Hand-over after the customer visit: pneumatic rotary vane actuator

The customer sells pneumatic components under its own name to builders of small assembly and packaging machines, and has them made under contract. It needs a double-acting vane actuator that swings a shaft through 180 degrees, to turn parts over and work small gates. It expects to sell 20,000 a year and will pay 30 euros each, assembled and leak-tested.

**Duty**
- 2 N m theoretical torque at 6 bar. Supply is 2.5 to 8 bar, and it must start at 2.5.
- Three full cycles a second, a mean of 1,080 degrees a second, with 0.00006 kg m² on the shaft and no flow controls.
- With flow controls, 0.01 kg m² at 250 degrees a second.
- End positions repeat within 1 degree.
- On the output shaft: 30 N across the tip and 25 N along it. The customer's outside stop kit pushes the rear square sideways with 160 N, 13 mm out from the rear mounting face.
- 0 to 60 °C, with dust and light splashes.

**Room**
- Body within 65 mm across, and 65 mm between mounting faces.
- 270 g, because many ride on moving arms.

**What it must fit** (existing brackets, couplings and kits)
- Both ends: three M4 threads, 8 mm deep, on a 46 mm circle. Centring boss 3.3 mm high, 17 mm across in front and 22 mm at the rear, the rear one with a 16 mm recess.
- Front shaft: 8 g6, standing 24 mm out from the mounting face, with a 2 × 2 × 14 key and M3 in the tip.
- Rear shaft: 6 mm square, 9 mm long, ending 17.5 mm out.
- Two M5 air ports on the same side of the body.

Valves, hoses, flow controls and sensors are the machine builder's. Nobody asks it to hold position without air.

---

**Strength at 8 bar, friction at 2.5**

Two pressures set the design. At 8 bar the torque is a third above the rating, about 2.7 N m, and all strength is worked there. At 2.5 bar the air gives only 0.84 N m, and the drive must still break away, so every source of friction has to earn its place.

The stops see the worst blow. The throttled load arrives with ½ × 0.01 × 4.36² = 0.095 J. The small unthrottled one, at an estimated 35 rad/s, brings 0.04 J. I design for 0.1 J.

**One vane, and a chamber boxed in by the limits**

Two opposed vanes would cancel the side force on the shaft, but they need two dividers, and the swing then falls short of 180 degrees. So it is one vane, directly on the shaft, and one fixed divider.

Torque is p × L × (R² − r²) / 2, so 2 N m at 6 bar needs L(R² − r²) of about 6,670 mm³. With a hub radius of 9.7 mm, a slim 30 mm bore needs a chamber 51 mm long. Each end adds 10 mm for sealing ring, bearing and shoulder, which makes 71 mm against the 65 allowed. A wide 44 mm bore needs only 17 mm, but it reaches under the threads on the 46 mm mounting circle, so they need solid end walls some 13 mm thick, and the housing screws outside the bore take the body to the 65 mm limit. I settle on a 33.6 mm bore, 36 mm long. Less its 2.5 mm corner radii, it gives 2.01 N m. The threads and screws lie outside the bore's circle, and the body is 56 mm between its faces.

The hub is large for a reason. The bearing is 19 mm across and goes in from the chamber side, through the 19.4 mm bore that the hub's sealing ring runs in. Chamber, ring bore and bearing seat can then be turned in one chucking, in line with each other.

**What the air does to the bearings**

At mid-swing the pressure acts on the rotor over (16.8 + 9.7) × 36 = 954 mm². At 8 bar that is 760 N sideways, 380 N on each bearing. Plain bushes would be cheaper. At 2.5 bar, though, the side force is still 240 N, and at a starting friction of 0.2 on a 4 mm radius it costs 0.19 N m. I estimate 0.6 N m for the seals to break away, so only 0.05 N m would be left. I take sealed 698 ball bearings, 8 × 19 × 6. The parts list still names the open 698 and must ask for seals.

The outside stop adds 160 × 64 / 46 = 223 N to the rear bearing, and the tip load up to 19 N. That makes 620 N against a static rating of 910 N, a factor of just under 1.5. The outer rings are pressed in and the shaft slides into the inner ones. Its 11 mm collar carries the axial load, with 0.1 mm of end play.

The shaft is C45, turned, ground and nickel-plated. It bends most at the 7.6 mm grinding undercut beside the rear bearing. Stop and air together make about 90 MPa there. The 0.1 J blow twists the front undercut with 790 × 12.4 − 2,700 = 7,100 N mm, or 82 MPa of shear. C45 yields only above 300 MPa, but the corners are sharp and loaded at every swing: they need a radius, and fatigue has to be worked out before release.

**Keeping air on its own side**

The vane is glass-filled polyamide, moulded round the knurled collar, and its polyurethane seal is moulded on to it. A milled metal vane with loose seals would need fasteners and hand fitting, which 30 euros doesn't allow. Two lips, each 0.6 mm thick, lean toward their own chambers, so that the air presses them on. A bead at each end of the hub seals the shaft's way out.

The lips have to run round the chamber's corners. A cup with a flat cover would leave a sharp corner at the cover, where a lip leaks. I split the housing at mid-length, so that each half has its own turned radius. The price is a seam across the bore. A 53 mm spigot with 0.03 mm of play keeps the two bores flush, and their edges have no chamfer, which would lead air under the lips.

The ports lie 16 degrees to each side of the top, one in each half. A 1 mm airway leads from each into the chamber on its own side of the divider's seal, and doubles as a fixed throttle when no flow control is fitted. The stop walls are notched, so that the vane can't shut off the air it needs to start back.

**Stopping on rubber, held by steel**

Each face of the vane carries two polyurethane bumpers, 12.4 × 4 mm, which meet the divider's stop wall at a radius of 12.4 mm. I estimate 1,400 N/mm for a pair. At 6 bar they give 2,010 / 12.4 / 1,400 = 0.12 mm, or half a degree. For a blow of 0.1 J at 8 bar, ½kx² = 100 N mm + 215x gives x = 0.56 mm and a peak of 790 N.

A plastic divider alone would have to pass that to the housing through its own ends. I mould it round two hardened 4 × 45 mm pins, one inside each stop wall, whose ends stand in both end walls. The bumpers' centres lie 8.8 mm from the end walls, so a pin working alone bends with 395 × 8.8 / 6.28 = 550 MPa. That is why it is hardened, to about 1,800 MPa.

**Two castings and three screws**

Turned from bar, the two halves would take well over 400 g of aluminium to leave 190 g. At 20,000 a year a die pays, so they are die-cast in A380 and painted. Casting asks for draft and even walls: cells cored from the joint face leave 3 mm round the bore, with ribs for the screws, threads and port. Only the working faces are machined.

Air inside the 38 mm circle of the joint's O-ring pushes the halves apart with 907 N at 8 bar. Three M4 × 45 screws, tightened to 2.5 N m, hold about 3.1 kN each. A dowel, loose in the rear half, sets the angle without fighting the spigot.

**Putting it together**

Bearings go into their halves, then dowel and O-ring into the front one. The divider follows alone, while its pin holes are in sight. The greased rotor comes next; its shaft is in the bearing before a lip touches the bore. The rear half closes over it, and nuts, screws, wipers and key finish the job. There are no cables, only hoses to the two ports. For service, a worn vane or divider seal means a new rotor or divider, since both are moulded on. I accept that at this price.

**Check against the brief**

- Torque: met, 2.01 N m at 6 bar, theoretical. I estimate 0.3 N m of running drag.
- Swing: to be tested. I estimate 180 degrees at 6 bar; the cushions make it about half a degree less at 2.5 bar and half a degree more at 8.
- Starting at 2.5 bar: to be tested. I estimate 1.8 bar, but 2.3 with the tightest seals, which is little margin; if it sticks, the beads need less than their 0.2 to 0.3 mm of squeeze.
- Three cycles a second: to be tested. I estimate 0.13 s a swing at 6 bar, against 0.17 s allowed.
- Both inertias: to be tested for cushion life. The hardest blow overswings by about 2 degrees before the shaft settles.
- Repeatability of 1 degree: to be tested.
- Shaft loads: met as static loads, with the rear bearing the weakest link at 620 N of 910. The shaft's fatigue strength isn't shown yet.
- Room: met, 56.8 mm across the raised band and 56 mm between faces.
- Mass: missed. I estimate 301 g against 270, of which the castings are 189 g. They must be cast in magnesium AZ91 instead, at 189 × 1.81 / 2.71 = 126 g, which brings the drive to 238 g. Its threads, pin holes and screw seats, its grip on the bearings at 60 °C and a coating against damp air have to be worked out, and it may cost more.
- Interfaces: met. Threads, bosses, recess, key and ports are drawn to the brief's sizes, and plating brings the shaft to 7.99 mm, within 8 g6. The rear square is milled to 5.97 mm, which 0.01 mm of plating on each flat brings to 5.99. Milled to 6 mm it would come out at 6.02, and might not enter the customer's kits.
- 0 to 60 °C, dust and splashes: to be tested.
- Price: not costed. Die-cast halves, moulded-on seals and bought bearings, pins and screws serve it. Magnesium, assembly and leak test must be costed against the 30 euros before release.

The model below still has aluminium halves. Until the change to magnesium is worked out, I don't release the casting dies.

design.py (build123d, millimetres) builds the pieces and their assembly, and ends with product, the parts list, where each made piece names the folder of its shop programs. Its other words: bodies: what moves as one, the first standing still; joins: how the copies of a body hold; joints: a tree, each at 0 in the pose drawn; stops: copies that meet at the end of a range; order: each copy with the way it comes from, and how far; show: about six seconds of the product at work; stands: false if it is held, hung or bolted down; mounted: what a wall, door or bench holds; yearly: how many are made in a year; spec: the ratings, loads, sizes and flows of such a product; drives: what moves each axis; tools: tool points with their payload.

FILE: design.py
"""Pneumatic semi-rotary vane drive, size 16: 180 degrees, 2 N m at 6 bar.

Every piece is drawn about Z, the shaft's axis, with Y toward the ports. Z = 0 is the seam between the two halves.
"""
import functools
from math import cos, radians, sin, sqrt, tan

from build123d import *


SWING = 180

# Housing half, outside; angles run from the top
BODY_R = 28  # at the seam
HALF = 28  # seam to mounting face
DRAFT = 1
SEAM, SEAM_GAP = 0.2, 0.05  # each rim is chamfered, and stands back so that the joint faces close first
CROWN_Z, CROWN_R = 22.4, 25  # the barrel eases in toward the rim
RIM_R, RIM_Z, RIM_ROUND = 27.3, 24.7, 0.5
DOME_Z = 27.5  # top of the domed end face, beside the band
DOME_BEND = (20, 26.7, 75)  # radius and height at which its two slopes meet, and the arc between them
BAND_R, BAND_W, BAND_DRAFT = 28.8, 25.2, 2
PAD_W, PAD_IN, PAD_BULGE, PAD_DRAFT = 8.8, 17, 0.6, 8
PAD_ANGLES = (120, 240)
PAD_INSET = 0.05  # a pad's outside carries the barrel on, this far under it
FRONT_BOSS_D, BOSS_H = 17, 3.3
BOSS_UNDERCUT, BOSS_UNDERCUT_W = 0.3, 1.2  # round the root, so that a sharp-edged flange lies flat
REAR_BOSS_D, REAR_RECESS_D, REAR_RECESS_H = 22, 16, 0.4
WIPER_SEAT_D, WIPER_SEAT_H = 11, 2
WIPER_GROOVE_D, WIPER_GROOVE_W = 11.8, 0.7  # takes the wiper's bead
EDGE_ROUND, CHAMFER, LEAD_IN = 0.6, 0.4, 0.3

# Mounting threads, M4, three in each end face
MOUNT_R, MOUNT_ANGLES = 23, (0, *PAD_ANGLES)
MOUNT_D, MOUNT_PITCH, MOUNT_SINK = 4, 0.7, 4.4
MOUNT_DEPTH, MOUNT_DRILLED = 8, 10

# Air port, M5 to ISO 16030; its flat seat takes the fitting's sealing ring and the corners of an 8 mm hexagon
PORT_ANGLE, PORT_Z = 16, 6.5
PORT_SEAT_D, PORT_SEAT_R = 9.5, 28.2
PORT_D, PORT_PITCH, PORT_SINK = 5, 0.8, 5.4
PORT_DEPTH, PORT_DRILLED = 5, 6.3
AIRWAY_D = 1  # a fixed throttle, which spares the stops when no flow control is fitted

# Housing screws ISO 4762 M4x45, nuts ISO 4032 M4
SCREW_R, SCREW_ANGLES = 22.5, (60, 180, 300)
SCREW_D, SCREW_L, SCREW_HOLE = 4, 45, 4.5
HEAD_D, HEAD_H, SOCKET_AF, SOCKET_DEPTH = 7, 4, 3, 2.2
NUT_AF, NUT_H = 7, 3.2
POCKET_AF, POCKET_ROUND, NUT_SEAT_Z = 7.2, 0.5, 22.3
HEAD_SEAT_Z = SCREW_L - NUT_SEAT_Z - NUT_H  # the tips end flush with the nuts

# Chamber, for 2 N m at 6 bar and 10.5 cm3 a swing
# A chamfer at the joint would lead air under the seals: the bore's edges are only brushed, and the seals' round corners lead them in
BORE_R, HUB_R = 16.8, 9.7
CHAMBER_Z, CORNER_R = 18, 2.5
MOUTH_ROUND = 0.2  # where the hub's sealing ring enters the end wall

# Joint: a spigot on the front half centres the rear half, and one dowel clocks it
SPIGOT_D, SPIGOT_PLAY, SPIGOT_H = 53, 0.03, 2  # H6/g6, turned in one chucking with the chamber
ORING_ID, ORING_CORD, GROOVE_W, GROOVE_H = 36, 1, 1.35, 0.75  # joint seal
DOWEL_D, DOWEL_L, DOWEL_IN, DOWEL_ANGLE = 3, 16, 5, PAD_ANGLES[0]  # ISO 2338
DOWEL_PRESS, DOWEL_SLIP = 2.98, 3.2  # loose in the rear half, so that it can't fight the spigot
PILOT_D, PILOT_PAST, SPOT_D = 2.8, 1, 6.35  # drilled ahead of the reamer

# Ball bearings 698, 910 N static. At 8 bar the air puts 380 N on each, and an outside stop 220 N more on the rear one
BEARING_D, BEARING_INNER_D, BEARING_W = 19, 11.5, 6
BEARING_Z, BEARING_SEAT_D, SEAT_LEAD = 20, 18.99, 0.5  # 19 M6, which grips the outer ring
RELIEF_D, RELIEF_H, THROAT_D = 17, 0.3, 9.5  # the shoulder touches the outer ring only

# Coring of the castings
STOCK, CORE_DRAFT, CELL_DRAFT, SPIGOT_DRAFT = 0.3, 2, 1.4, 7
CELL_R0, CELL_R1, CELL_DEPTH, CELL_ROUND = 19.8, 25.5, 23, 1.5  # cells between the ribs
SCREW_RIB, MOUNT_RIB = 9.6, 5.6
PORT_RIB_IN, PORT_RIB_OUT = 4.2, 9  # narrow round the airway, wide round the thread
TOP_CELL_DEPTH, TOP_STEP_W = 15.5, 8  # the cell over the top stops short of the mounting thread
DIMPLE_R, DIMPLE_W, DIMPLE_Z = 13.4, 4, 24.5  # in the end wall
DIMPLE_FROM, DIMPLE_ARC = 21, 9  # between the divider's seal and its pins
SCREW_CORE_D, PIN_CORE_D, MOUNT_CORE_D, CORE_TIP = 4.2, 3.5, 3, 1  # cored ahead of the drills

# Shaft
NOMINAL_D, SHAFT_D, NICKEL = 8, 7.97, 0.01  # ground in one size and plated all over: 8 g6, which slides into the bearings
TIP_Z, TAIL_Z = HALF + 24, -HALF - 17.5
END_D, END_PITCH, END_SINK = 3, 0.5, 4.4  # M3 in the tip
END_DEPTH, END_DRILLED = 7, 9
SQUARE_AF, SQUARE_L = 5.97, 9  # 5.99 when plated, which enters the 6 mm sockets of the stop and sensor kits
KEY_W, KEY_L, KEY_CHAMFER, KEY_Z = 2, 14, 0.2, 42.5  # DIN 6885 A, underneath at mid-swing
KEYWAY_W, KEYWAY_L, KEYWAY_H = 1.99, 14.1, 1.2  # P9 when plated, which grips the key
COLLAR_D, COLLAR_Z, KNURL_Z = 11, BEARING_Z - 0.05, 15  # end play of 0.1 between the bearings
UNDERCUT_D, UNDERCUT_W = 7.6, 0.9  # run-out for the grinding wheel

# Vane
BLADE_T, BLADE_ROOT, BLADE_R = 4.4, 0.8, 14.5
SEAL_H = 2.2  # room between the vane and the walls that its seal runs on
RING_L = 2.5  # of the neck at each end of the hub
HUB_Z = CHAMBER_Z + 1.3
BLADE_Z, RING_Z, NECK_R = CHAMBER_Z - SEAL_H, HUB_Z - RING_L, HUB_R - SEAL_H
TRACK_PAST = 1.5  # the hub's running face goes on this far at both ends of the swing, before the mould's seams
KEYING_D, KEYING_PITCH, KEYING_COUNT = 2, 8, 4  # holes that tie the two skins together

# Vane seal; all seals are of 80 Shore A, and run in grease
SKIN_T, SKIN_EDGE = 1.1, 0.7  # on the blade's faces and on its edge
LIP_X, LIP_T, LIP_ANGLE, LIP_BEND = 2.1, 0.6, 30, 0.3  # each lip leans toward its own chamber, whose air presses it on
STEM_W, STEM_GAP, VEE_GAP = 3, 0.9, 0.6  # the lips' root and the vee between them, from the wall
SQUEEZE = 0.2  # of the narrow beads on the rings and on the divider's seal
RING_CREST, RING_LEAD = 0.6, 35  # a bead's crest reaches this far into the end wall, beyond the rotor's end play; a cone leads it in
RING_PROUD = 0.1  # more squeeze at the crest, which the air presses away from its bore
BUMPER_L, BUMPER_W, BUMPER_H, BUMPER_R, BUMPER_PITCH = 12.4, 4, 0.7, 12.4, 18.4
CUSHION = 0.1  # the bumpers give this much over the last half degree

# Divider and its seal
DIVIDER_GAP, SHELL_T, MOULD_DRAFT = 0.4, 2.2, 0.6
STOP_T, STOP_X, STOP_Y = 6.6, 14.5, BLADE_T / 2 + SKIN_T + BUMPER_H - CUSHION
STOP_CORNER = 1.6  # clears the chamber's round corners, and draws from the mould
NOTCH_X, NOTCH_W = 10.4, 5  # the air's way through each stop wall
WALL_T, SEAL_GROOVE_W, SEAL_FLOOR = 4.4, 2.4, 1.7  # the groove's floor, from the faces that are sealed
RIDGE_W, RIDGE_CREST, RIDGE_H = 1.5, 0.3, 1.2
RIDGE_PROUD = 0.1  # more squeeze on the hub, from which the vane lifts the divider at each stop
TAB_L, TAB_W = 4.2, 2
RIB_T, RIB_ZS, RIB_ROOT = 1.8, (-15, -9.5, 9.5, 15), 0.6
PIN_D, PIN_L, PIN_X, PIN_Y = 4, 45, 11.1, 7.3  # ISO 8734; each end takes up to 400 N when the vane strikes
PIN_HOLE_D, PIN_HOLE_H = 4.1, 4.8

# Wiper
WIPER_H, WIPER_GRIP, WIPER_LIP_H, WIPER_BACK_R = 1.8, 0.1, 0.5, 4.6
WIPER_RIM_R, WIPER_VEE_R, WIPER_VEE_H = 5, 4.85, 0.8  # a vee between rim and lip frees the lip, which leans outward
BEAD_D, BEAD_H = 11.9, 0.6  # free; the seat draws the bead in with the rim

BOSS_Z, SHOULDER_Z = HALF + BOSS_H, BEARING_Z + BEARING_W
FRONT_WIPER_Z = BOSS_Z - WIPER_SEAT_H
REAR_WIPER_Z = FRONT_WIPER_Z - REAR_RECESS_H
GROOVE_R = ORING_ID / 2 + ORING_CORD
DOWEL_DEPTH, DOWEL_SLIP_DEPTH = DOWEL_IN + LEAD_IN, DOWEL_L - DOWEL_IN + 1
PIN_PLACES = [(-PIN_X, PIN_Y), (PIN_X, PIN_Y)]
FRONT_JOINT_Z, REAR_JOINT_Z = -SPIGOT_H, SPIGOT_H
LIP_R = sqrt(BORE_R ** 2 - LIP_X ** 2)  # where the lips meet the bore, along the blade
PORT_AXIS = Vector(-sin(radians(PORT_ANGLE)), cos(radians(PORT_ANGLE)), 0)
UP = (Align.CENTER, Align.CENTER, Align.MIN)


def slope(angle):
    return tan(radians(angle))


def around(radius, angles, z=0):
    """Places on a circle, by their angle from the top; each has its Y outward."""
    return [Rot(0, 0, a) * Pos(0, radius, z) for a in angles]


def section(*points):
    """Half section about Z from (radius, z) points; a third number rounds that corner."""
    with BuildSketch(Plane.XZ) as half:
        Polygon(*[p[:2] for p in points], align=None)
        for r, z, *corner in points:
            if corner:
                fillet(half.vertices().sort_by_distance((r, z, 0))[0], corner[0])
    return half.sketch


def blind_hole(d, depth, drill, drilled, sink):
    """Cutter for a drilled, tapped or reamed hole that runs from z = 0 down: countersink, full size, drilling and its point."""
    with BuildPart() as hole:
        step = [(drill / 2, -depth), (d / 2, -depth)] if drill < d else []
        revolve(section((0, -drilled - drill / 2 / slope(59)), (drill / 2, -drilled), *step, (d / 2, (d - sink) / 2), (sink / 2, 0), (0, 0)), Axis.Z)
    return hole.part


def plain_hole(d, depth):
    """Cutter for a flat-ended hole with a lead-in, which runs from z = 0 up."""
    with BuildPart() as hole:
        revolve(section((0, -CORNER_R), (SPOT_D / 2, -CORNER_R), (SPOT_D / 2, LEAD_IN - (SPOT_D - d) / 2), (d / 2, LEAD_IN), (d / 2, depth),
                        (0, depth)), Axis.Z)
    return hole.part


def band():
    """The raised band that runs along the top and down the end face, round the boss."""
    top = HALF + STOCK
    with BuildPart() as part:
        with BuildSketch(Plane.XY.offset(top)):
            with Locations((0, BAND_R)):
                SlotCenterToCenter(2 * BAND_R, BAND_W, rotation=90)
        extrude(amount=-top - STOCK, taper=-BAND_DRAFT)
        revolve(section((0, -STOCK), (BAND_R, -STOCK), (BAND_R - top * slope(DRAFT), top), (0, top)), Axis.Z, mode=Mode.INTERSECT)
        fillet([e for e in part.edges() if e.center().Z > 1 and (e.center().Y > PAD_IN or e.center().Z > HALF)], EDGE_ROUND)
    return part.part


def pad():
    """A mounting pad, which brings the domed end face back to the mounting plane."""
    top, flush = HALF + STOCK, BODY_R - PAD_INSET
    with BuildPart() as part:
        with BuildSketch(Plane.XY.offset(top)):
            with BuildLine():
                Polyline((PAD_W / 2, PAD_IN), (PAD_W / 2, BAND_R), (-PAD_W / 2, BAND_R), (-PAD_W / 2, PAD_IN))
                ThreePointArc((-PAD_W / 2, PAD_IN), (0, PAD_IN - PAD_BULGE), (PAD_W / 2, PAD_IN))
            make_face()
        extrude(amount=CROWN_Z - top, taper=-PAD_DRAFT)
        revolve(section((0, 0), (flush, 0), (flush - top * slope(DRAFT), top), (0, top)), Axis.Z, mode=Mode.INTERSECT)
        fillet([e for e in part.edges() if e.center().Z > RIM_Z], EDGE_ROUND)
    return part.part


def cells(face_z):
    """Cores that enter from the joint face, between the ribs that carry screws, dowel and port."""
    with BuildPart() as cores:
        with BuildSketch(Plane.XY.offset(face_z)) as plan:
            Circle(CELL_R1)
            Circle(CELL_R0, mode=Mode.SUBTRACT)
            for angles, width in ((SCREW_ANGLES, SCREW_RIB), (PAD_ANGLES, MOUNT_RIB)):
                with Locations(*around(MOUNT_R, angles)):
                    Rectangle(width, BORE_R, mode=Mode.SUBTRACT)
            near, far = CELL_R0 - 1, CELL_R1 + 1
            Polygon((PORT_RIB_IN / 2, near), (PORT_RIB_OUT / 2, far), (-PORT_RIB_OUT / 2, far), (-PORT_RIB_IN / 2, near),
                    align=None, rotation=PORT_ANGLE, mode=Mode.SUBTRACT)
            fillet(plan.vertices(), CELL_ROUND)
        extrude(amount=CELL_DEPTH - face_z, taper=CELL_DRAFT)
        # The top cell steps back round the mounting thread
        with BuildSketch(Plane.XY.offset(TOP_CELL_DEPTH)):
            with Locations((MOUNT_RIB / 2 - TOP_STEP_W / 2, MOUNT_R)):
                Rectangle(TOP_STEP_W, BORE_R)
        extrude(amount=CELL_DEPTH, taper=-CORE_DRAFT, mode=Mode.SUBTRACT)
        riser = cores.edges().filter_by(GeomType.LINE).filter_by_position(Axis.X, MOUNT_RIB / 2 - 1, MOUNT_RIB / 2 + 1)
        fillet(riser.filter_by_position(Axis.Z, TOP_CELL_DEPTH - 1, HALF), 2 * EDGE_ROUND)
        fillet(cores.edges().group_by(Axis.Z)[-1], EDGE_ROUND)
        # Dimples in the chamber's end wall, where the vane never comes
        with BuildSketch(Plane.XY.offset(CHAMBER_Z - CORNER_R)):
            for start in (90 + DIMPLE_FROM, 90 - DIMPLE_FROM - DIMPLE_ARC):
                with BuildLine(mode=Mode.PRIVATE):
                    arc = CenterArc((0, 0), DIMPLE_R, start, DIMPLE_ARC)
                SlotArc(arc, DIMPLE_W)
        extrude(amount=DIMPLE_Z - CHAMBER_Z + CORNER_R, taper=CORE_DRAFT)
        fillet(cores.edges().group_by(Axis.Z)[-1], EDGE_ROUND)
    return cores.part


def casting(boss_d, seat_z, joint_z):
    """A housing half as it leaves the die, with stock on the joint face, in the bores, and on boss and mounting plane."""
    lean, plane_z, top_z, boss_r = slope(CORE_DRAFT), HALF + STOCK, BOSS_Z + STOCK, boss_d / 2 + STOCK
    face_z, floor_z, step_z, relief_z = joint_z - STOCK, CHAMBER_Z - STOCK, SHOULDER_Z - STOCK, SHOULDER_Z + RELIEF_H
    bore_r, seat_r, throat_r = BORE_R - STOCK, BEARING_D / 2 - STOCK, THROAT_D / 2 - STOCK
    with BuildPart() as half:
        # Barrel and domed end face
        revolve(section((0, -STOCK), (BODY_R, -STOCK), (BODY_R - CROWN_Z * slope(DRAFT), CROWN_Z, CROWN_R), (RIM_R, RIM_Z, RIM_ROUND),
                        DOME_BEND, (BAND_W / 2, DOME_Z), (0, DOME_Z)), Axis.Z)
        add(band())
        with Locations(*around(0, PAD_ANGLES)):
            add(pad())
        # Boss
        revolve(section((0, HALF), (boss_r + 1, HALF), (boss_r + 1, plane_z), (boss_r + BOSS_H * lean, plane_z, EDGE_ROUND), (boss_r, top_z, EDGE_ROUND),
                        (0, top_z)), Axis.Z)
        # Spigot, or the recess that takes it
        with BuildSketch(Plane.XY.offset(face_z)):
            Circle(SPIGOT_D / 2 + (STOCK if joint_z < 0 else -STOCK - SPIGOT_H * slope(SPIGOT_DRAFT)))
        extrude(amount=-joint_z, taper=-SPIGOT_DRAFT, mode=Mode.ADD if joint_z < 0 else Mode.SUBTRACT)
        # Cored chamber, bearing seat, relief and shaft hole
        revolve(section((0, face_z), (bore_r, face_z), (bore_r - (floor_z - face_z) * slope(CELL_DRAFT), floor_z, CORNER_R - 2 * STOCK), (HUB_R - STOCK, floor_z),
                        (HUB_R - 1.5 * STOCK, BEARING_Z - 2 * STOCK), (seat_r, BEARING_Z - STOCK), (seat_r - BEARING_W * lean, step_z),
                        (RELIEF_D / 2, step_z), (RELIEF_D / 2 - STOCK / 3, relief_z), (throat_r, relief_z),
                        (throat_r - BOSS_H * lean, top_z), (0, top_z)), Axis.Z, mode=Mode.SUBTRACT)
        add(cells(face_z), mode=Mode.SUBTRACT)
        # Cored leads of the pin holes, screw holes and mounting threads
        with BuildPart(mode=Mode.PRIVATE) as lead:
            end_z = floor_z + PIN_HOLE_H
            revolve(section((0, floor_z - CORNER_R), (PIN_CORE_D / 2 + CORNER_R * lean, floor_z - CORNER_R),
                            (PIN_CORE_D / 2 - PIN_HOLE_H * lean, end_z, CORE_TIP), (0, end_z)), Axis.Z)
        with Locations(*PIN_PLACES):
            add(lead.part, mode=Mode.SUBTRACT)
        with BuildSketch(Plane.XY.offset(face_z)):
            with Locations(*around(SCREW_R, SCREW_ANGLES)):
                Circle(SCREW_CORE_D / 2)
        extrude(amount=seat_z - face_z, taper=CORE_DRAFT, mode=Mode.SUBTRACT)
        with BuildPart(mode=Mode.PRIVATE) as pin:
            revolve(section((0, -MOUNT_DRILLED), (MOUNT_CORE_D / 2 - MOUNT_DRILLED * lean, -MOUNT_DRILLED, CORE_TIP), (MOUNT_CORE_D / 2, 0), (0, 0)), Axis.Z)
        with Locations(*around(MOUNT_R, MOUNT_ANGLES, plane_z)):
            add(pin.part, mode=Mode.SUBTRACT)
        # Hexagonal pockets for nuts or screw heads
        with BuildSketch(Plane.XY.offset(seat_z)) as pockets:
            with Locations(*around(SCREW_R, SCREW_ANGLES)):
                RegularPolygon(POCKET_AF / 2, 6, major_radius=False)
            fillet(pockets.vertices(), POCKET_ROUND)
        extrude(amount=HALF - seat_z, taper=-CORE_DRAFT, mode=Mode.SUBTRACT)
    return half.part


def joint_line(joint_z):
    """Half section of the joint, from the rim inward: the spigot, or the recess that takes it."""
    if joint_z < 0:
        r = (SPIGOT_D - SPIGOT_PLAY) / 2
        step = [(r, SEAM_GAP), (r, joint_z + LEAD_IN), (r - LEAD_IN, joint_z)]
    else:
        r = SPIGOT_D / 2
        step = [(r + LEAD_IN, SEAM_GAP), (r, SEAM_GAP + LEAD_IN), (r, joint_z)]
    return [(BODY_R, SEAM), (BODY_R - SEAM + SEAM_GAP, SEAM_GAP), *step]


def housing_half(boss_d, seat_z, wiper_z, joint_z):
    """The machining that both halves share."""
    boss_r, beyond, face_z, before = boss_d / 2, BAND_R + 1, wiper_z + WIPER_SEAT_H, -SPIGOT_H - 1
    seat_r, wiper_r, groove_r, groove_z = BEARING_SEAT_D / 2, WIPER_SEAT_D / 2, WIPER_GROOVE_D / 2, wiper_z + WIPER_GROOVE_W
    with BuildPart() as half:
        add(casting(boss_d, seat_z, joint_z))
        # Joint, chamber, bore for the hub's sealing ring, bearing seat and wiper seat
        revolve(section((0, before), (beyond, before), (beyond, SEAM), *joint_line(joint_z), (BORE_R, joint_z),
                        (BORE_R, CHAMBER_Z, CORNER_R), (HUB_R, CHAMBER_Z, MOUTH_ROUND), (HUB_R, BEARING_Z - SEAT_LEAD),
                        (seat_r, BEARING_Z), (seat_r, SHOULDER_Z), (THROAT_D / 2, SHOULDER_Z),
                        (THROAT_D / 2, wiper_z), (groove_r, wiper_z), (groove_r, groove_z), (wiper_r, groove_z), (wiper_r, face_z - LEAD_IN),
                        (wiper_r + LEAD_IN, face_z), (0, face_z)), Axis.Z, mode=Mode.SUBTRACT)
        # Centring boss with its undercut, and mounting plane
        root_r = boss_r - BOSS_UNDERCUT
        revolve(section((0, BOSS_Z), (boss_r - CHAMFER, BOSS_Z), (boss_r, BOSS_Z - CHAMFER), (boss_r, HALF + BOSS_UNDERCUT_W),
                        (root_r, HALF + BOSS_UNDERCUT_W / 2), (root_r, HALF, BOSS_UNDERCUT), (beyond, HALF),
                        (beyond, BOSS_Z + 1), (0, BOSS_Z + 1)), Axis.Z, mode=Mode.SUBTRACT)
        # Screw holes and mounting threads
        with Locations(*around(SCREW_R, SCREW_ANGLES, joint_z)):
            add(plain_hole(SCREW_HOLE, seat_z - joint_z), mode=Mode.SUBTRACT)
        with Locations(*around(MOUNT_R, MOUNT_ANGLES, HALF)):
            add(blind_hole(MOUNT_D, MOUNT_DEPTH, MOUNT_D - MOUNT_PITCH, MOUNT_DRILLED, MOUNT_SINK), mode=Mode.SUBTRACT)
        # Holes for the divider's pins
        with Locations((0, 0, CHAMBER_Z)), Locations(*PIN_PLACES):
            add(plain_hole(PIN_HOLE_D, PIN_HOLE_H), mode=Mode.SUBTRACT)
        # Air port: seat, thread and the airway into the chamber
        with Locations(Plane(PORT_AXIS * PORT_SEAT_R + (0, 0, PORT_Z), z_dir=PORT_AXIS)):
            Cylinder(PORT_SEAT_D / 2, 2, align=UP, mode=Mode.SUBTRACT)
            add(blind_hole(PORT_D, PORT_DEPTH, PORT_D - PORT_PITCH, PORT_DRILLED, PORT_SINK), mode=Mode.SUBTRACT)
            Cylinder(AIRWAY_D / 2, PORT_SEAT_R - BLADE_R, rotation=(180, 0, 0), align=UP, mode=Mode.SUBTRACT)
    return half.part


def make_front_half():
    with BuildPart() as half:
        add(housing_half(FRONT_BOSS_D, NUT_SEAT_Z, FRONT_WIPER_Z, FRONT_JOINT_Z))
        # Reamed hole for the dowel
        with Locations(*around(MOUNT_R, [DOWEL_ANGLE], FRONT_JOINT_Z)):
            add(blind_hole(DOWEL_PRESS, DOWEL_DEPTH, PILOT_D, DOWEL_DEPTH + PILOT_PAST, DOWEL_SLIP + 2 * LEAD_IN), rotation=(180, 0, 0), mode=Mode.SUBTRACT)
        # Groove for the joint seal
        with BuildSketch(Plane.XY.offset(FRONT_JOINT_Z)):
            Circle(GROOVE_R)
            Circle(GROOVE_R - GROOVE_W, mode=Mode.SUBTRACT)
        extrude(amount=GROOVE_H, mode=Mode.SUBTRACT)
    return half.part


def make_rear_half():
    with BuildPart() as half:
        add(housing_half(REAR_BOSS_D, HEAD_SEAT_Z, REAR_WIPER_Z, REAR_JOINT_Z))
        # Drilled hole for the dowel
        with Locations(*around(MOUNT_R, [-DOWEL_ANGLE], REAR_JOINT_Z)):
            add(blind_hole(DOWEL_SLIP, DOWEL_SLIP_DEPTH, DOWEL_SLIP, DOWEL_SLIP_DEPTH, DOWEL_SLIP + 2 * LEAD_IN), rotation=(180, 0, 0), mode=Mode.SUBTRACT)
        # Recess in the boss, which centres the stop and sensor kits
        with Locations((0, 0, BOSS_Z - REAR_RECESS_H)):
            Cylinder(REAR_RECESS_D / 2, REAR_RECESS_H, align=UP, mode=Mode.SUBTRACT)
    return half.part


@functools.cache
def make_shaft():
    """Through shaft; the knurl that carries the vane's torque is drawn plain."""
    r = SHAFT_D / 2

    def end(z):
        """From the collar outward: undercut and shaft end."""
        return [(COLLAR_D / 2, COLLAR_Z), (UNDERCUT_D / 2, COLLAR_Z), (UNDERCUT_D / 2, COLLAR_Z + UNDERCUT_W), (r, COLLAR_Z + UNDERCUT_W),
                (r, z - CHAMFER), (r - CHAMFER, z), (0, z)]

    with BuildPart() as shaft:
        revolve(section(*[(x, -z) for x, z in reversed(end(-TAIL_Z))], *end(TIP_Z)), Axis.Z)
        with Locations((0, 0, TIP_Z)):
            add(blind_hole(END_D, END_DEPTH, END_D - END_PITCH, END_DRILLED, END_SINK), mode=Mode.SUBTRACT)
        # Keyway, in line with the vane
        with BuildSketch(Plane.XZ.offset(NOMINAL_D / 2 - KEYWAY_H)):
            with Locations((0, KEY_Z)):
                SlotOverall(KEYWAY_L, KEYWAY_W, rotation=90)
        extrude(amount=KEY_W, mode=Mode.SUBTRACT)
        # Square, with a flat toward the vane
        with BuildSketch(Plane.XY.offset(TAIL_Z)):
            Circle(NOMINAL_D)
            Rectangle(SQUARE_AF, SQUARE_AF, mode=Mode.SUBTRACT)
        extrude(amount=SQUARE_L, mode=Mode.SUBTRACT)
    return shaft.part


def paddle(near, far, half_length, corner, x=0):
    """An outline in the plane of vane and divider, from near to far along Y, with its far corners rounded."""
    with BuildSketch(Plane.YZ.offset(x)) as outline:
        with Locations(((near + far) / 2, 0)):
            Rectangle(abs(far - near), 2 * half_length)
        fillet(outline.vertices().group_by(Axis.X)[-1 if far > near else 0], corner)
    return outline.sketch


@functools.cache
def make_vane():
    """Hub and blade, moulded round the shaft's knurl."""
    with BuildPart() as vane:
        # Hub: the divider's seal runs on its upper half, whose flanks go straight on
        with BuildSketch():
            Circle(HUB_R)
            with Locations((0, -TRACK_PAST / 2)):
                Trapezoid(2 * (HUB_R + TRACK_PAST * slope(DRAFT)), TRACK_PAST, 90 - DRAFT)
        extrude(amount=RING_Z, both=True)
        Cylinder(NECK_R, 2 * HUB_Z)
        extrude(paddle(-NECK_R, -BLADE_R, BLADE_Z, CORNER_R - SEAL_H), amount=BLADE_T / 2, both=True)
        fillet([e for e in vane.edges().filter_by(Axis.Z) if -HUB_R < e.center().Y < -NECK_R], BLADE_ROOT)
        Cylinder(COLLAR_D / 2, 2 * HUB_Z, mode=Mode.SUBTRACT)
        with BuildSketch(Plane.YZ):
            with Locations((-BUMPER_R, 0)), GridLocations(0, KEYING_PITCH, 1, KEYING_COUNT):
                Circle(KEYING_D / 2)
        extrude(amount=BLADE_T, both=True, mode=Mode.SUBTRACT)
    return vane.part


def round_the_blade(*half):
    """A symmetric section, run from ring to ring along the walls that the vane wipes. half: (x, height beyond the wall) points."""
    start = -(NECK_R + HUB_R) / 2
    with BuildPart() as strip:
        with BuildLine(Plane.YZ) as wall:
            FilletPolyline((start, CHAMBER_Z), (-LIP_R, CHAMBER_Z), (-LIP_R, -CHAMBER_Z), (start, -CHAMBER_Z), radius=CORNER_R)
        with BuildSketch(Plane.XZ.offset(-start)):
            Polygon(*[(x, CHAMBER_Z + h) for x, h in (*half, *[(-x, h) for x, h in reversed(half)])], align=None)
        sweep(path=wall.line)
    return strip.part


def lip_line():
    """Half section of the two lips: stem, heel, sealing edge and vee."""
    heel = (LIP_X + LIP_T * sin(radians(LIP_ANGLE)), LIP_BEND - LIP_T * cos(radians(LIP_ANGLE)))
    return [(STEM_W / 2, SKIN_EDGE / 2 - SEAL_H), (STEM_W / 2, -STEM_GAP), heel, (LIP_X, LIP_BEND), (LIP_X - (LIP_BEND + VEE_GAP) / slope(LIP_ANGLE), -VEE_GAP)]


def make_vane_seal():
    """Polyurethane coat of the blade: two lips round its edge, a sealing ring on each end of the hub, and the end cushions."""
    face_x, bead_r, crest_z = BLADE_T / 2 + SKIN_T, HUB_R + SQUEEZE, CHAMBER_Z + RING_CREST
    crest_r = bead_r + RING_PROUD
    with BuildPart() as seal:
        # Skins and lips
        extrude(paddle(-NECK_R, -BLADE_R - SKIN_EDGE, BLADE_Z + SKIN_EDGE, CORNER_R - SEAL_H + SKIN_EDGE), amount=face_x, both=True)
        add(round_the_blade(*lip_line()))
        # Bumpers, each side of the divider's air notch
        with BuildSketch(Plane.YZ):
            with Locations((-BUMPER_R, 0)), GridLocations(0, BUMPER_PITCH, 1, 2):
                RectangleRounded(BUMPER_W, BUMPER_L, EDGE_ROUND)
        extrude(amount=face_x + BUMPER_H, both=True)
        # Rings, which seal the shaft's two ways out; each bead fills the mouth of its bore, so that no channel runs round the hub
        ring = [(NECK_R, RING_Z), (HUB_R, RING_Z), (bead_r, CHAMBER_Z - SQUEEZE), (crest_r, crest_z),
                (crest_r - (HUB_Z - crest_z) * slope(RING_LEAD), HUB_Z), (NECK_R, HUB_Z)]
        revolve(section(*ring), Axis.Z)
        revolve(section(*[(r, -z) for r, z in reversed(ring)]), Axis.Z)
        add(make_vane(), mode=Mode.SUBTRACT)
    return seal.part


def loop(inset, x=0, proud=0):
    """The divider's outline between hub, end walls and bore, drawn in from all of them. proud: so much less from the hub."""
    return paddle(HUB_R + inset - proud, BORE_R - inset, CHAMBER_Z - inset, CORNER_R - inset, x)


def make_stop_pin():
    with BuildPart() as pin:
        Cylinder(PIN_D / 2, PIN_L)
        chamfer(pin.edges().filter_by(GeomType.CIRCLE), CHAMFER)
    return pin.part


@functools.cache
def make_divider():
    """Ribbed sector that parts the two chambers and ends the swing, moulded round two steel pins that key it into both halves."""
    inner_r, outer_r, end_z = HUB_R + DIVIDER_GAP, BORE_R - DIVIDER_GAP, CHAMBER_Z - DIVIDER_GAP
    parting = Plane(origin=(0, PIN_Y, 0), x_dir=(1, 0, 0), z_dir=(0, 1, 0))
    with BuildPart() as divider:
        # Shell round the hub, and the two stop walls
        with BuildSketch() as shell:
            Circle(inner_r + SHELL_T)
            with Locations((0, STOP_Y + STOP_T / 2)):
                Rectangle(2 * (STOP_X + 1), STOP_T)
            fillet([v for v in shell.vertices() if v.Y > PIN_Y and abs(v.X) < PIN_X], 2 * RIB_ROOT)
        extrude(amount=CHAMBER_Z, both=True)
        # Sealing wall and ribs
        with BuildSketch(parting) as ribs:
            Rectangle(WALL_T, 2 * BEARING_Z)
            with Locations(*[(0, z) for z in RIB_ZS]):
                Rectangle(2 * BORE_R, RIB_T)
            fillet([v for v in ribs.vertices() if abs(v.X) < WALL_T and abs(v.Y) < CHAMBER_Z], 2 * RIB_ROOT)
        extrude(amount=BORE_R - PIN_Y, both=True, taper=MOULD_DRAFT)
        fillet([e for e in divider.edges(Select.NEW) if e.center().Y > STOP_Y + STOP_T - 0.1 and abs(e.center().Z) < CHAMBER_Z - 0.1], RIB_ROOT)
        split(bisect_by=parting.offset(STOP_Y - PIN_Y))
        # Trimmed to the chamber, with drafted ends
        revolve(section((inner_r, DIVIDER_GAP / 2 - CHAMBER_Z), (outer_r, DIVIDER_GAP / 2 - CHAMBER_Z, CORNER_R),
                        (outer_r, CHAMBER_Z - DIVIDER_GAP / 2, CORNER_R), (inner_r, CHAMBER_Z - DIVIDER_GAP / 2)), Axis.Z, mode=Mode.INTERSECT)
        with BuildSketch(parting) as plan:
            Rectangle(2 * STOP_X, 2 * end_z)
            chamfer(plan.vertices(), STOP_CORNER)
            # Notches, which lead the air from each port to its side of the vane
            with GridLocations(2 * (NOTCH_X + NOTCH_W / 2), 0, 2, 1):
                RectangleRounded(NOTCH_W, NOTCH_W, RIB_ROOT, mode=Mode.SUBTRACT)
        extrude(amount=BORE_R, both=True, taper=MOULD_DRAFT, mode=Mode.INTERSECT)
        # Groove for the seal, and a gap in its cheeks for the seal's tabs
        with BuildPart(mode=Mode.SUBTRACT):
            Box(SEAL_GROOVE_W, 2 * BODY_R, 2 * BODY_R)
            extrude(loop(SEAL_FLOOR), amount=SEAL_GROOVE_W, both=True, mode=Mode.SUBTRACT)
            with Locations((0, BORE_R)):
                Box(2 * WALL_T, 2 * SEAL_FLOOR, TAB_W)
        with Locations(*PIN_PLACES):
            Cylinder(PIN_D / 2, PIN_L, mode=Mode.SUBTRACT)
    return divider.part


def make_divider_seal():
    """One loop, moulded into the divider's groove, whose narrow ridge presses on hub, end walls and bore."""
    foot = RIDGE_H - SQUEEZE
    with BuildPart() as seal:
        extrude(loop(-SQUEEZE, proud=RIDGE_PROUD), amount=RIDGE_W / 2, both=True)
        for flank in seal.faces().filter_by(Axis.X):
            chamfer(flank.edges(), RIDGE_H, (RIDGE_W - RIDGE_CREST) / 2, reference=flank)
        extrude(loop(foot, proud=RIDGE_PROUD), amount=SEAL_GROOVE_W / 2, both=True)
        extrude(loop(SEAL_FLOOR), amount=SEAL_GROOVE_W, both=True, mode=Mode.SUBTRACT)
        # Tabs, which key it and keep the gate off the ridge
        with Locations((0, BORE_R - (SEAL_FLOOR + foot) / 2)):
            Box(TAB_L, SEAL_FLOOR - foot, TAB_W)
    return seal.part


def make_wiper():
    """The black ring in each boss, which keeps dust and splashes from the bearing and lets stray air out; its bead snaps into a groove."""
    outer_r, lip_r = WIPER_SEAT_D / 2 + WIPER_GRIP, NOMINAL_D / 2 - WIPER_GRIP
    with BuildPart() as wiper:
        revolve(section((WIPER_BACK_R, 0), (BEAD_D / 2 - LEAD_IN, 0), (BEAD_D / 2, LEAD_IN), (BEAD_D / 2, BEAD_H), (outer_r, BEAD_H),
                        (outer_r, WIPER_H), (WIPER_RIM_R, WIPER_H), (WIPER_VEE_R, WIPER_H - WIPER_VEE_H), (lip_r + WIPER_LIP_H, WIPER_H),
                        (lip_r, WIPER_H), (lip_r, WIPER_H - WIPER_LIP_H), (WIPER_BACK_R - WIPER_GRIP, LEAD_IN)), Axis.Z)
    return wiper.part


def make_bearing_inner():
    with BuildPart() as ring:
        Cylinder(BEARING_INNER_D / 2, BEARING_W, align=UP)
        Cylinder(NOMINAL_D / 2, BEARING_W, align=UP, mode=Mode.SUBTRACT)
    return ring.part


def make_bearing_outer():
    with BuildPart() as ring:
        Cylinder(BEARING_D / 2, BEARING_W, align=UP)
        chamfer(ring.edges().filter_by(GeomType.CIRCLE), LEAD_IN)
        Cylinder(BEARING_INNER_D / 2 + 0.2, BEARING_W, align=UP, mode=Mode.SUBTRACT)
    return ring.part


def make_screw():
    with BuildPart() as screw:
        revolve(section((0, -SCREW_L), (SCREW_D / 2 - CHAMFER, -SCREW_L), (SCREW_D / 2, CHAMFER - SCREW_L), (SCREW_D / 2, 0), (HEAD_D / 2, 0),
                        (HEAD_D / 2, HEAD_H - CHAMFER), (HEAD_D / 2 - CHAMFER, HEAD_H), (0, HEAD_H)), Axis.Z)
        with BuildSketch(Plane.XY.offset(HEAD_H)):
            RegularPolygon(SOCKET_AF / 2, 6, major_radius=False)
        extrude(amount=-SOCKET_DEPTH, mode=Mode.SUBTRACT)
    return screw.part


def make_nut():
    with BuildPart() as nut:
        with BuildSketch():
            RegularPolygon(NUT_AF / 2, 6, major_radius=False)
        extrude(amount=NUT_H)
        revolve(section((SCREW_D / 2, 0), (NUT_AF / 2, 0), (NUT_AF / 2 + 1, slope(30)), (NUT_AF / 2 + 1, NUT_H - slope(30)), (NUT_AF / 2, NUT_H),
                        (SCREW_D / 2, NUT_H)), Axis.Z, mode=Mode.INTERSECT)
    return nut.part


def make_dowel():
    with BuildPart() as dowel:
        Cylinder(DOWEL_D / 2, DOWEL_L, align=UP)
        chamfer(dowel.edges().filter_by(GeomType.CIRCLE), LEAD_IN)
    return dowel.part


def make_joint_seal():
    with BuildPart() as ring:
        Torus((ORING_ID + ORING_CORD) / 2, ORING_CORD / 2)
    return ring.part


def make_key():
    with BuildPart() as key:
        with BuildSketch():
            SlotOverall(KEY_L, KEY_W)
        extrude(amount=KEY_W)
        chamfer(key.faces().sort_by(Axis.Z)[0].edges() + key.faces().sort_by(Axis.Z)[-1].edges(), KEY_CHAMFER)
    return key.part


# The output points to -x and the ports up; the rear half is turned end for end.
FRONT = Plane(origin=(0, 0, BODY_R), x_dir=(0, -1, 0), z_dir=(-1, 0, 0)).location
REAR = Plane(origin=(0, 0, BODY_R), x_dir=(0, 1, 0), z_dir=(1, 0, 0)).location

if __name__ == "__main__":
    inner, outer, wiper = make_bearing_inner(), make_bearing_outer(), make_wiper()
    screw, nut, pin = make_screw(), make_nut(), make_stop_pin()
    assembly = Compound(children=[
        FRONT * make_front_half(),  # Front half-1
        REAR * make_rear_half(),  # Rear half-1
        FRONT * make_shaft(),  # Shaft-1
        FRONT * make_vane(),  # Vane-1
        FRONT * make_vane_seal(),  # Vane seal-1
        FRONT * make_divider(),  # Divider-1
        FRONT * make_divider_seal(),  # Divider seal-1
        *[FRONT * Pos(place) * pin for place in PIN_PLACES],  # Stop pin
        *[side * Pos(0, 0, BEARING_Z) * inner for side in (FRONT, REAR)],  # Bearing inner ring
        *[side * Pos(0, 0, BEARING_Z) * outer for side in (FRONT, REAR)],  # Bearing outer ring
        FRONT * Pos(0, 0, FRONT_WIPER_Z) * wiper,  # Wiper-1
        REAR * Pos(0, 0, REAR_WIPER_Z) * wiper,  # Wiper-2
        FRONT * Pos(0, 0, FRONT_JOINT_Z + GROOVE_H / 2) * make_joint_seal(),  # Joint seal-1
        FRONT * Rot(0, 0, DOWEL_ANGLE) * Pos(0, MOUNT_R, FRONT_JOINT_Z + DOWEL_IN - DOWEL_L) * make_dowel(),  # Dowel-1
        *[REAR * place * screw for place in around(SCREW_R, SCREW_ANGLES, HEAD_SEAT_Z)],  # Housing screw
        *[FRONT * place * nut for place in around(SCREW_R, SCREW_ANGLES, NUT_SEAT_Z)],  # Nut
        FRONT * Plane(origin=(0, KEYWAY_H - NOMINAL_D / 2, KEY_Z), x_dir=(0, 0, 1), z_dir=(0, -1, 0)).location * make_key(),  # Key-1
    ])


def placed(side, point):
    return list((side * Pos(point)).position)


PAINT, URETHANE = "#d0d1d3 paint", "#d9a521 plastic"
BEARING = "BEARING 698"
FORWARD, BACKWARD = [-1, 0, 0], [1, 0, 0]

# Supply: compressed air, 2.5 to 8 bar, from the machine's 5/2 valve to the two M5 ports. Each port feeds one side of the vane.
# The drive has no electric part, brake or encoder; venting the valve stops it.
product = {
    "name": "Pneumatic semi-rotary vane drive, size 16, 180 degrees",
    "yearly": 20000,
    "pieces": {
        "Front half": {"folder": "front_half", "material": "aluminium A380", "finish": PAINT},
        "Rear half": {"folder": "rear_half", "material": "aluminium A380", "finish": PAINT},
        "Shaft": {"folder": "shaft", "material": "steel C45", "finish": "nickel"},
        "Vane": {"folder": "vane", "material": "PA6-GF30", "finish": "black plastic"},
        "Vane seal": {"folder": "vane_seal", "material": "TPU", "finish": URETHANE},
        "Divider": {"folder": "divider", "material": "PA6-GF30", "finish": "black plastic"},
        "Divider seal": {"folder": "divider_seal", "material": "TPU", "finish": URETHANE},
        "Wiper": {"folder": "wiper", "material": "TPU", "finish": "black rubber"},
        "Bearing inner ring": {"bought": BEARING, "material": "bearing steel", "finish": "ground steel", "grams": 2.2},
        "Bearing outer ring": {"bought": BEARING, "material": "bearing steel", "finish": "ground steel", "grams": 5},
        "Joint seal": {"bought": f"ORING {ORING_ID}x{ORING_CORD}", "material": "rubber NBR"},
        "Dowel": {"bought": f"ISO2338 {DOWEL_D}x{DOWEL_L}"},
        "Stop pin": {"bought": f"hardened dowel pin {PIN_D} m6 x {PIN_L}, steel, ISO 8734", "material": "hardened steel", "finish": "ground steel", "grams": 4.4},
        "Housing screw": {"bought": "ISO4762 M4x45", "finish": "zinc steel"},
        "Nut": {"bought": "ISO4032 M4", "finish": "zinc steel"},
        "Key": {"bought": "parallel key DIN6885 A 2 x 2 x 14, steel C45", "material": "steel C45", "finish": "bright steel", "grams": 0.4},
    },
    "bodies": {
        "housing": ["Front half-1"],
        "rotor": ["Shaft-1", "Vane-1", "Vane seal-1", "Key-1", "Bearing inner ring-1", "Bearing inner ring-2"],
    },
    "joins": [
        ["Vane-1", "Shaft-1", "overmould"],
        ["Vane seal-1", "Vane-1", "overmould"],
        ["Key-1", "Shaft-1", "press"],
        ["Divider-1", "Stop pin-1", "overmould"],
        ["Divider-1", "Stop pin-2", "overmould"],
        ["Divider seal-1", "Divider-1", "overmould"],
        ["Bearing outer ring-1", "Front half-1", "press"],
        ["Bearing outer ring-2", "Rear half-1", "press"],
        ["Dowel-1", "Front half-1", "press"],
        ["Wiper-1", "Front half-1", "snap"],
        ["Wiper-2", "Rear half-1", "snap"],
    ],
    "joints": [{"name": "swing", "type": "hinge", "on": "housing", "moves": "rotor", "at": [0, 0, BODY_R], "axis": BACKWARD, "range": [-SWING / 2, SWING / 2]}],
    "stops": [{"joint": "swing", "at": end, "between": ["Vane seal-1", "Divider-1"]} for end in (-SWING / 2, SWING / 2)],
    # Speed is the mean at 3 Hz, for 0.00006 kg m2, which needs no throttle but the airways. A larger inertia is throttled to arrive with 0.1 J at most: 0.01 kg m2 at 250 degrees a second.
    "drives": [{"joint": "swing", "by": ["Front half-1", "Vane-1"], "rated": 2, "peak": 2.7, "speed": 1080, "brake": False}],
    "tools": [{"on": "Shaft-1", "at": [-KEY_Z, 0, BODY_R], "payload_kg": 3}],
    "order": [
        {"group": "divider", "steps": [
            {"put": ["Divider-1"]},
            {"put": ["Stop pin-1", "Stop pin-2"], "from": FORWARD, "travel": 45},  # not pushed in, but laid in the mould
            {"put": ["Divider seal-1"], "from": [0, 0, 1], "travel": 12}]},  # not pulled on, but moulded into the groove
        {"group": "rotor", "steps": [
            {"put": ["Shaft-1"]},
            {"put": ["Vane-1"], "from": FORWARD, "travel": 75},  # not slid on, but moulded round the shaft
            {"put": ["Vane seal-1"], "from": [0, 0, -1], "travel": 30}]},  # not pulled on, but moulded round the vane
        {"group": "rear", "steps": [
            {"put": ["Rear half-1"]},
            {"put": ["Bearing inner ring-2", "Bearing outer ring-2"], "from": FORWARD, "travel": 30}]},
        {"put": ["Front half-1"]},
        {"put": ["Bearing inner ring-1", "Bearing outer ring-1"], "from": BACKWARD, "travel": 32},
        {"put": ["Dowel-1"], "from": BACKWARD, "travel": 10},
        {"put": ["Joint seal-1"], "from": BACKWARD, "travel": 15},
        # Chambers, hub and seals are greased here; the grease isn't listed
        # The divider goes in alone, held by the rear ends of its pins, while their holes are in sight
        {"put": ["@divider"], "from": BACKWARD, "travel": 40},
        # The shaft is in its bearing before a lip meets the bore
        {"put": ["@rotor"], "from": BACKWARD, "travel": 80},
        # One fit after another: shaft in bearing, seals in bore, dowel, stop pins, spigot
        {"put": ["@rear"], "from": BACKWARD, "travel": 50},
        {"put": ["Nut-1", "Nut-2", "Nut-3"], "from": FORWARD, "travel": 10},
        # Tightened to 2.5 N m with thread-locker, which isn't listed
        {"put": ["Housing screw-1", "Housing screw-2", "Housing screw-3"], "from": BACKWARD, "travel": 56},
        {"put": ["Wiper-1"], "from": FORWARD, "travel": 28},
        {"put": ["Wiper-2"], "from": BACKWARD, "travel": 22},
        {"put": ["Key-1"], "from": [0, 0, -1], "travel": 6},
    ],
    "show": [
        {"move": {"swing": SWING / 2}, "seconds": 0.8},
        {"move": {"swing": -SWING / 2}, "seconds": 1.6},
        {"move": {"swing": SWING / 2}, "seconds": 1.6},
        {"move": {"swing": -SWING / 2}, "seconds": 0.6},
        {"move": {"swing": SWING / 2}, "seconds": 0.6},
        {"move": {"swing": 0}, "seconds": 0.8},
    ],
    "stands": False,
    "mounted": ["Front half-1"],
    "spec": {
        "grams": 270,
        "mates": [["Front half-1", "M5"], ["Rear half-1", "M5"], ["Front half-1", f"PCD {2 * MOUNT_R}"], ["Rear half-1", f"PCD {2 * MOUNT_R}"]],
        # Each flow ends in the chamber on its own side of the vane, and leaves again by its port
        "flows": [{"of": "air", "bar": 8, "bore": AIRWAY_D, "in": placed(side, PORT_AXIS * (PORT_SEAT_R - 1) + (0, 0, PORT_Z)),
                   "out": placed(side, (-BUMPER_R, -HUB_R / 2, 0))} for side in (FRONT, REAR)],
        "loads": [{"on": "Shaft-1", "newtons": 30, "way": [0, 0, -1], "at": [-TIP_Z, 0, BODY_R]},
                  {"on": "Shaft-1", "newtons": 25, "way": BACKWARD, "at": [-TIP_Z, 0, BODY_R]},
                  {"on": "Shaft-1", "newtons": 160, "way": [0, 1, 0], "at": [-TAIL_Z - SQUARE_L / 2, 0, BODY_R]},  # from an outside stop on the square
                  {"joint": "swing", "newton_metres": 2.7},
                  {"in": "Front half-1", "bar": 8}, {"in": "Rear half-1", "bar": 8}],
    },
}
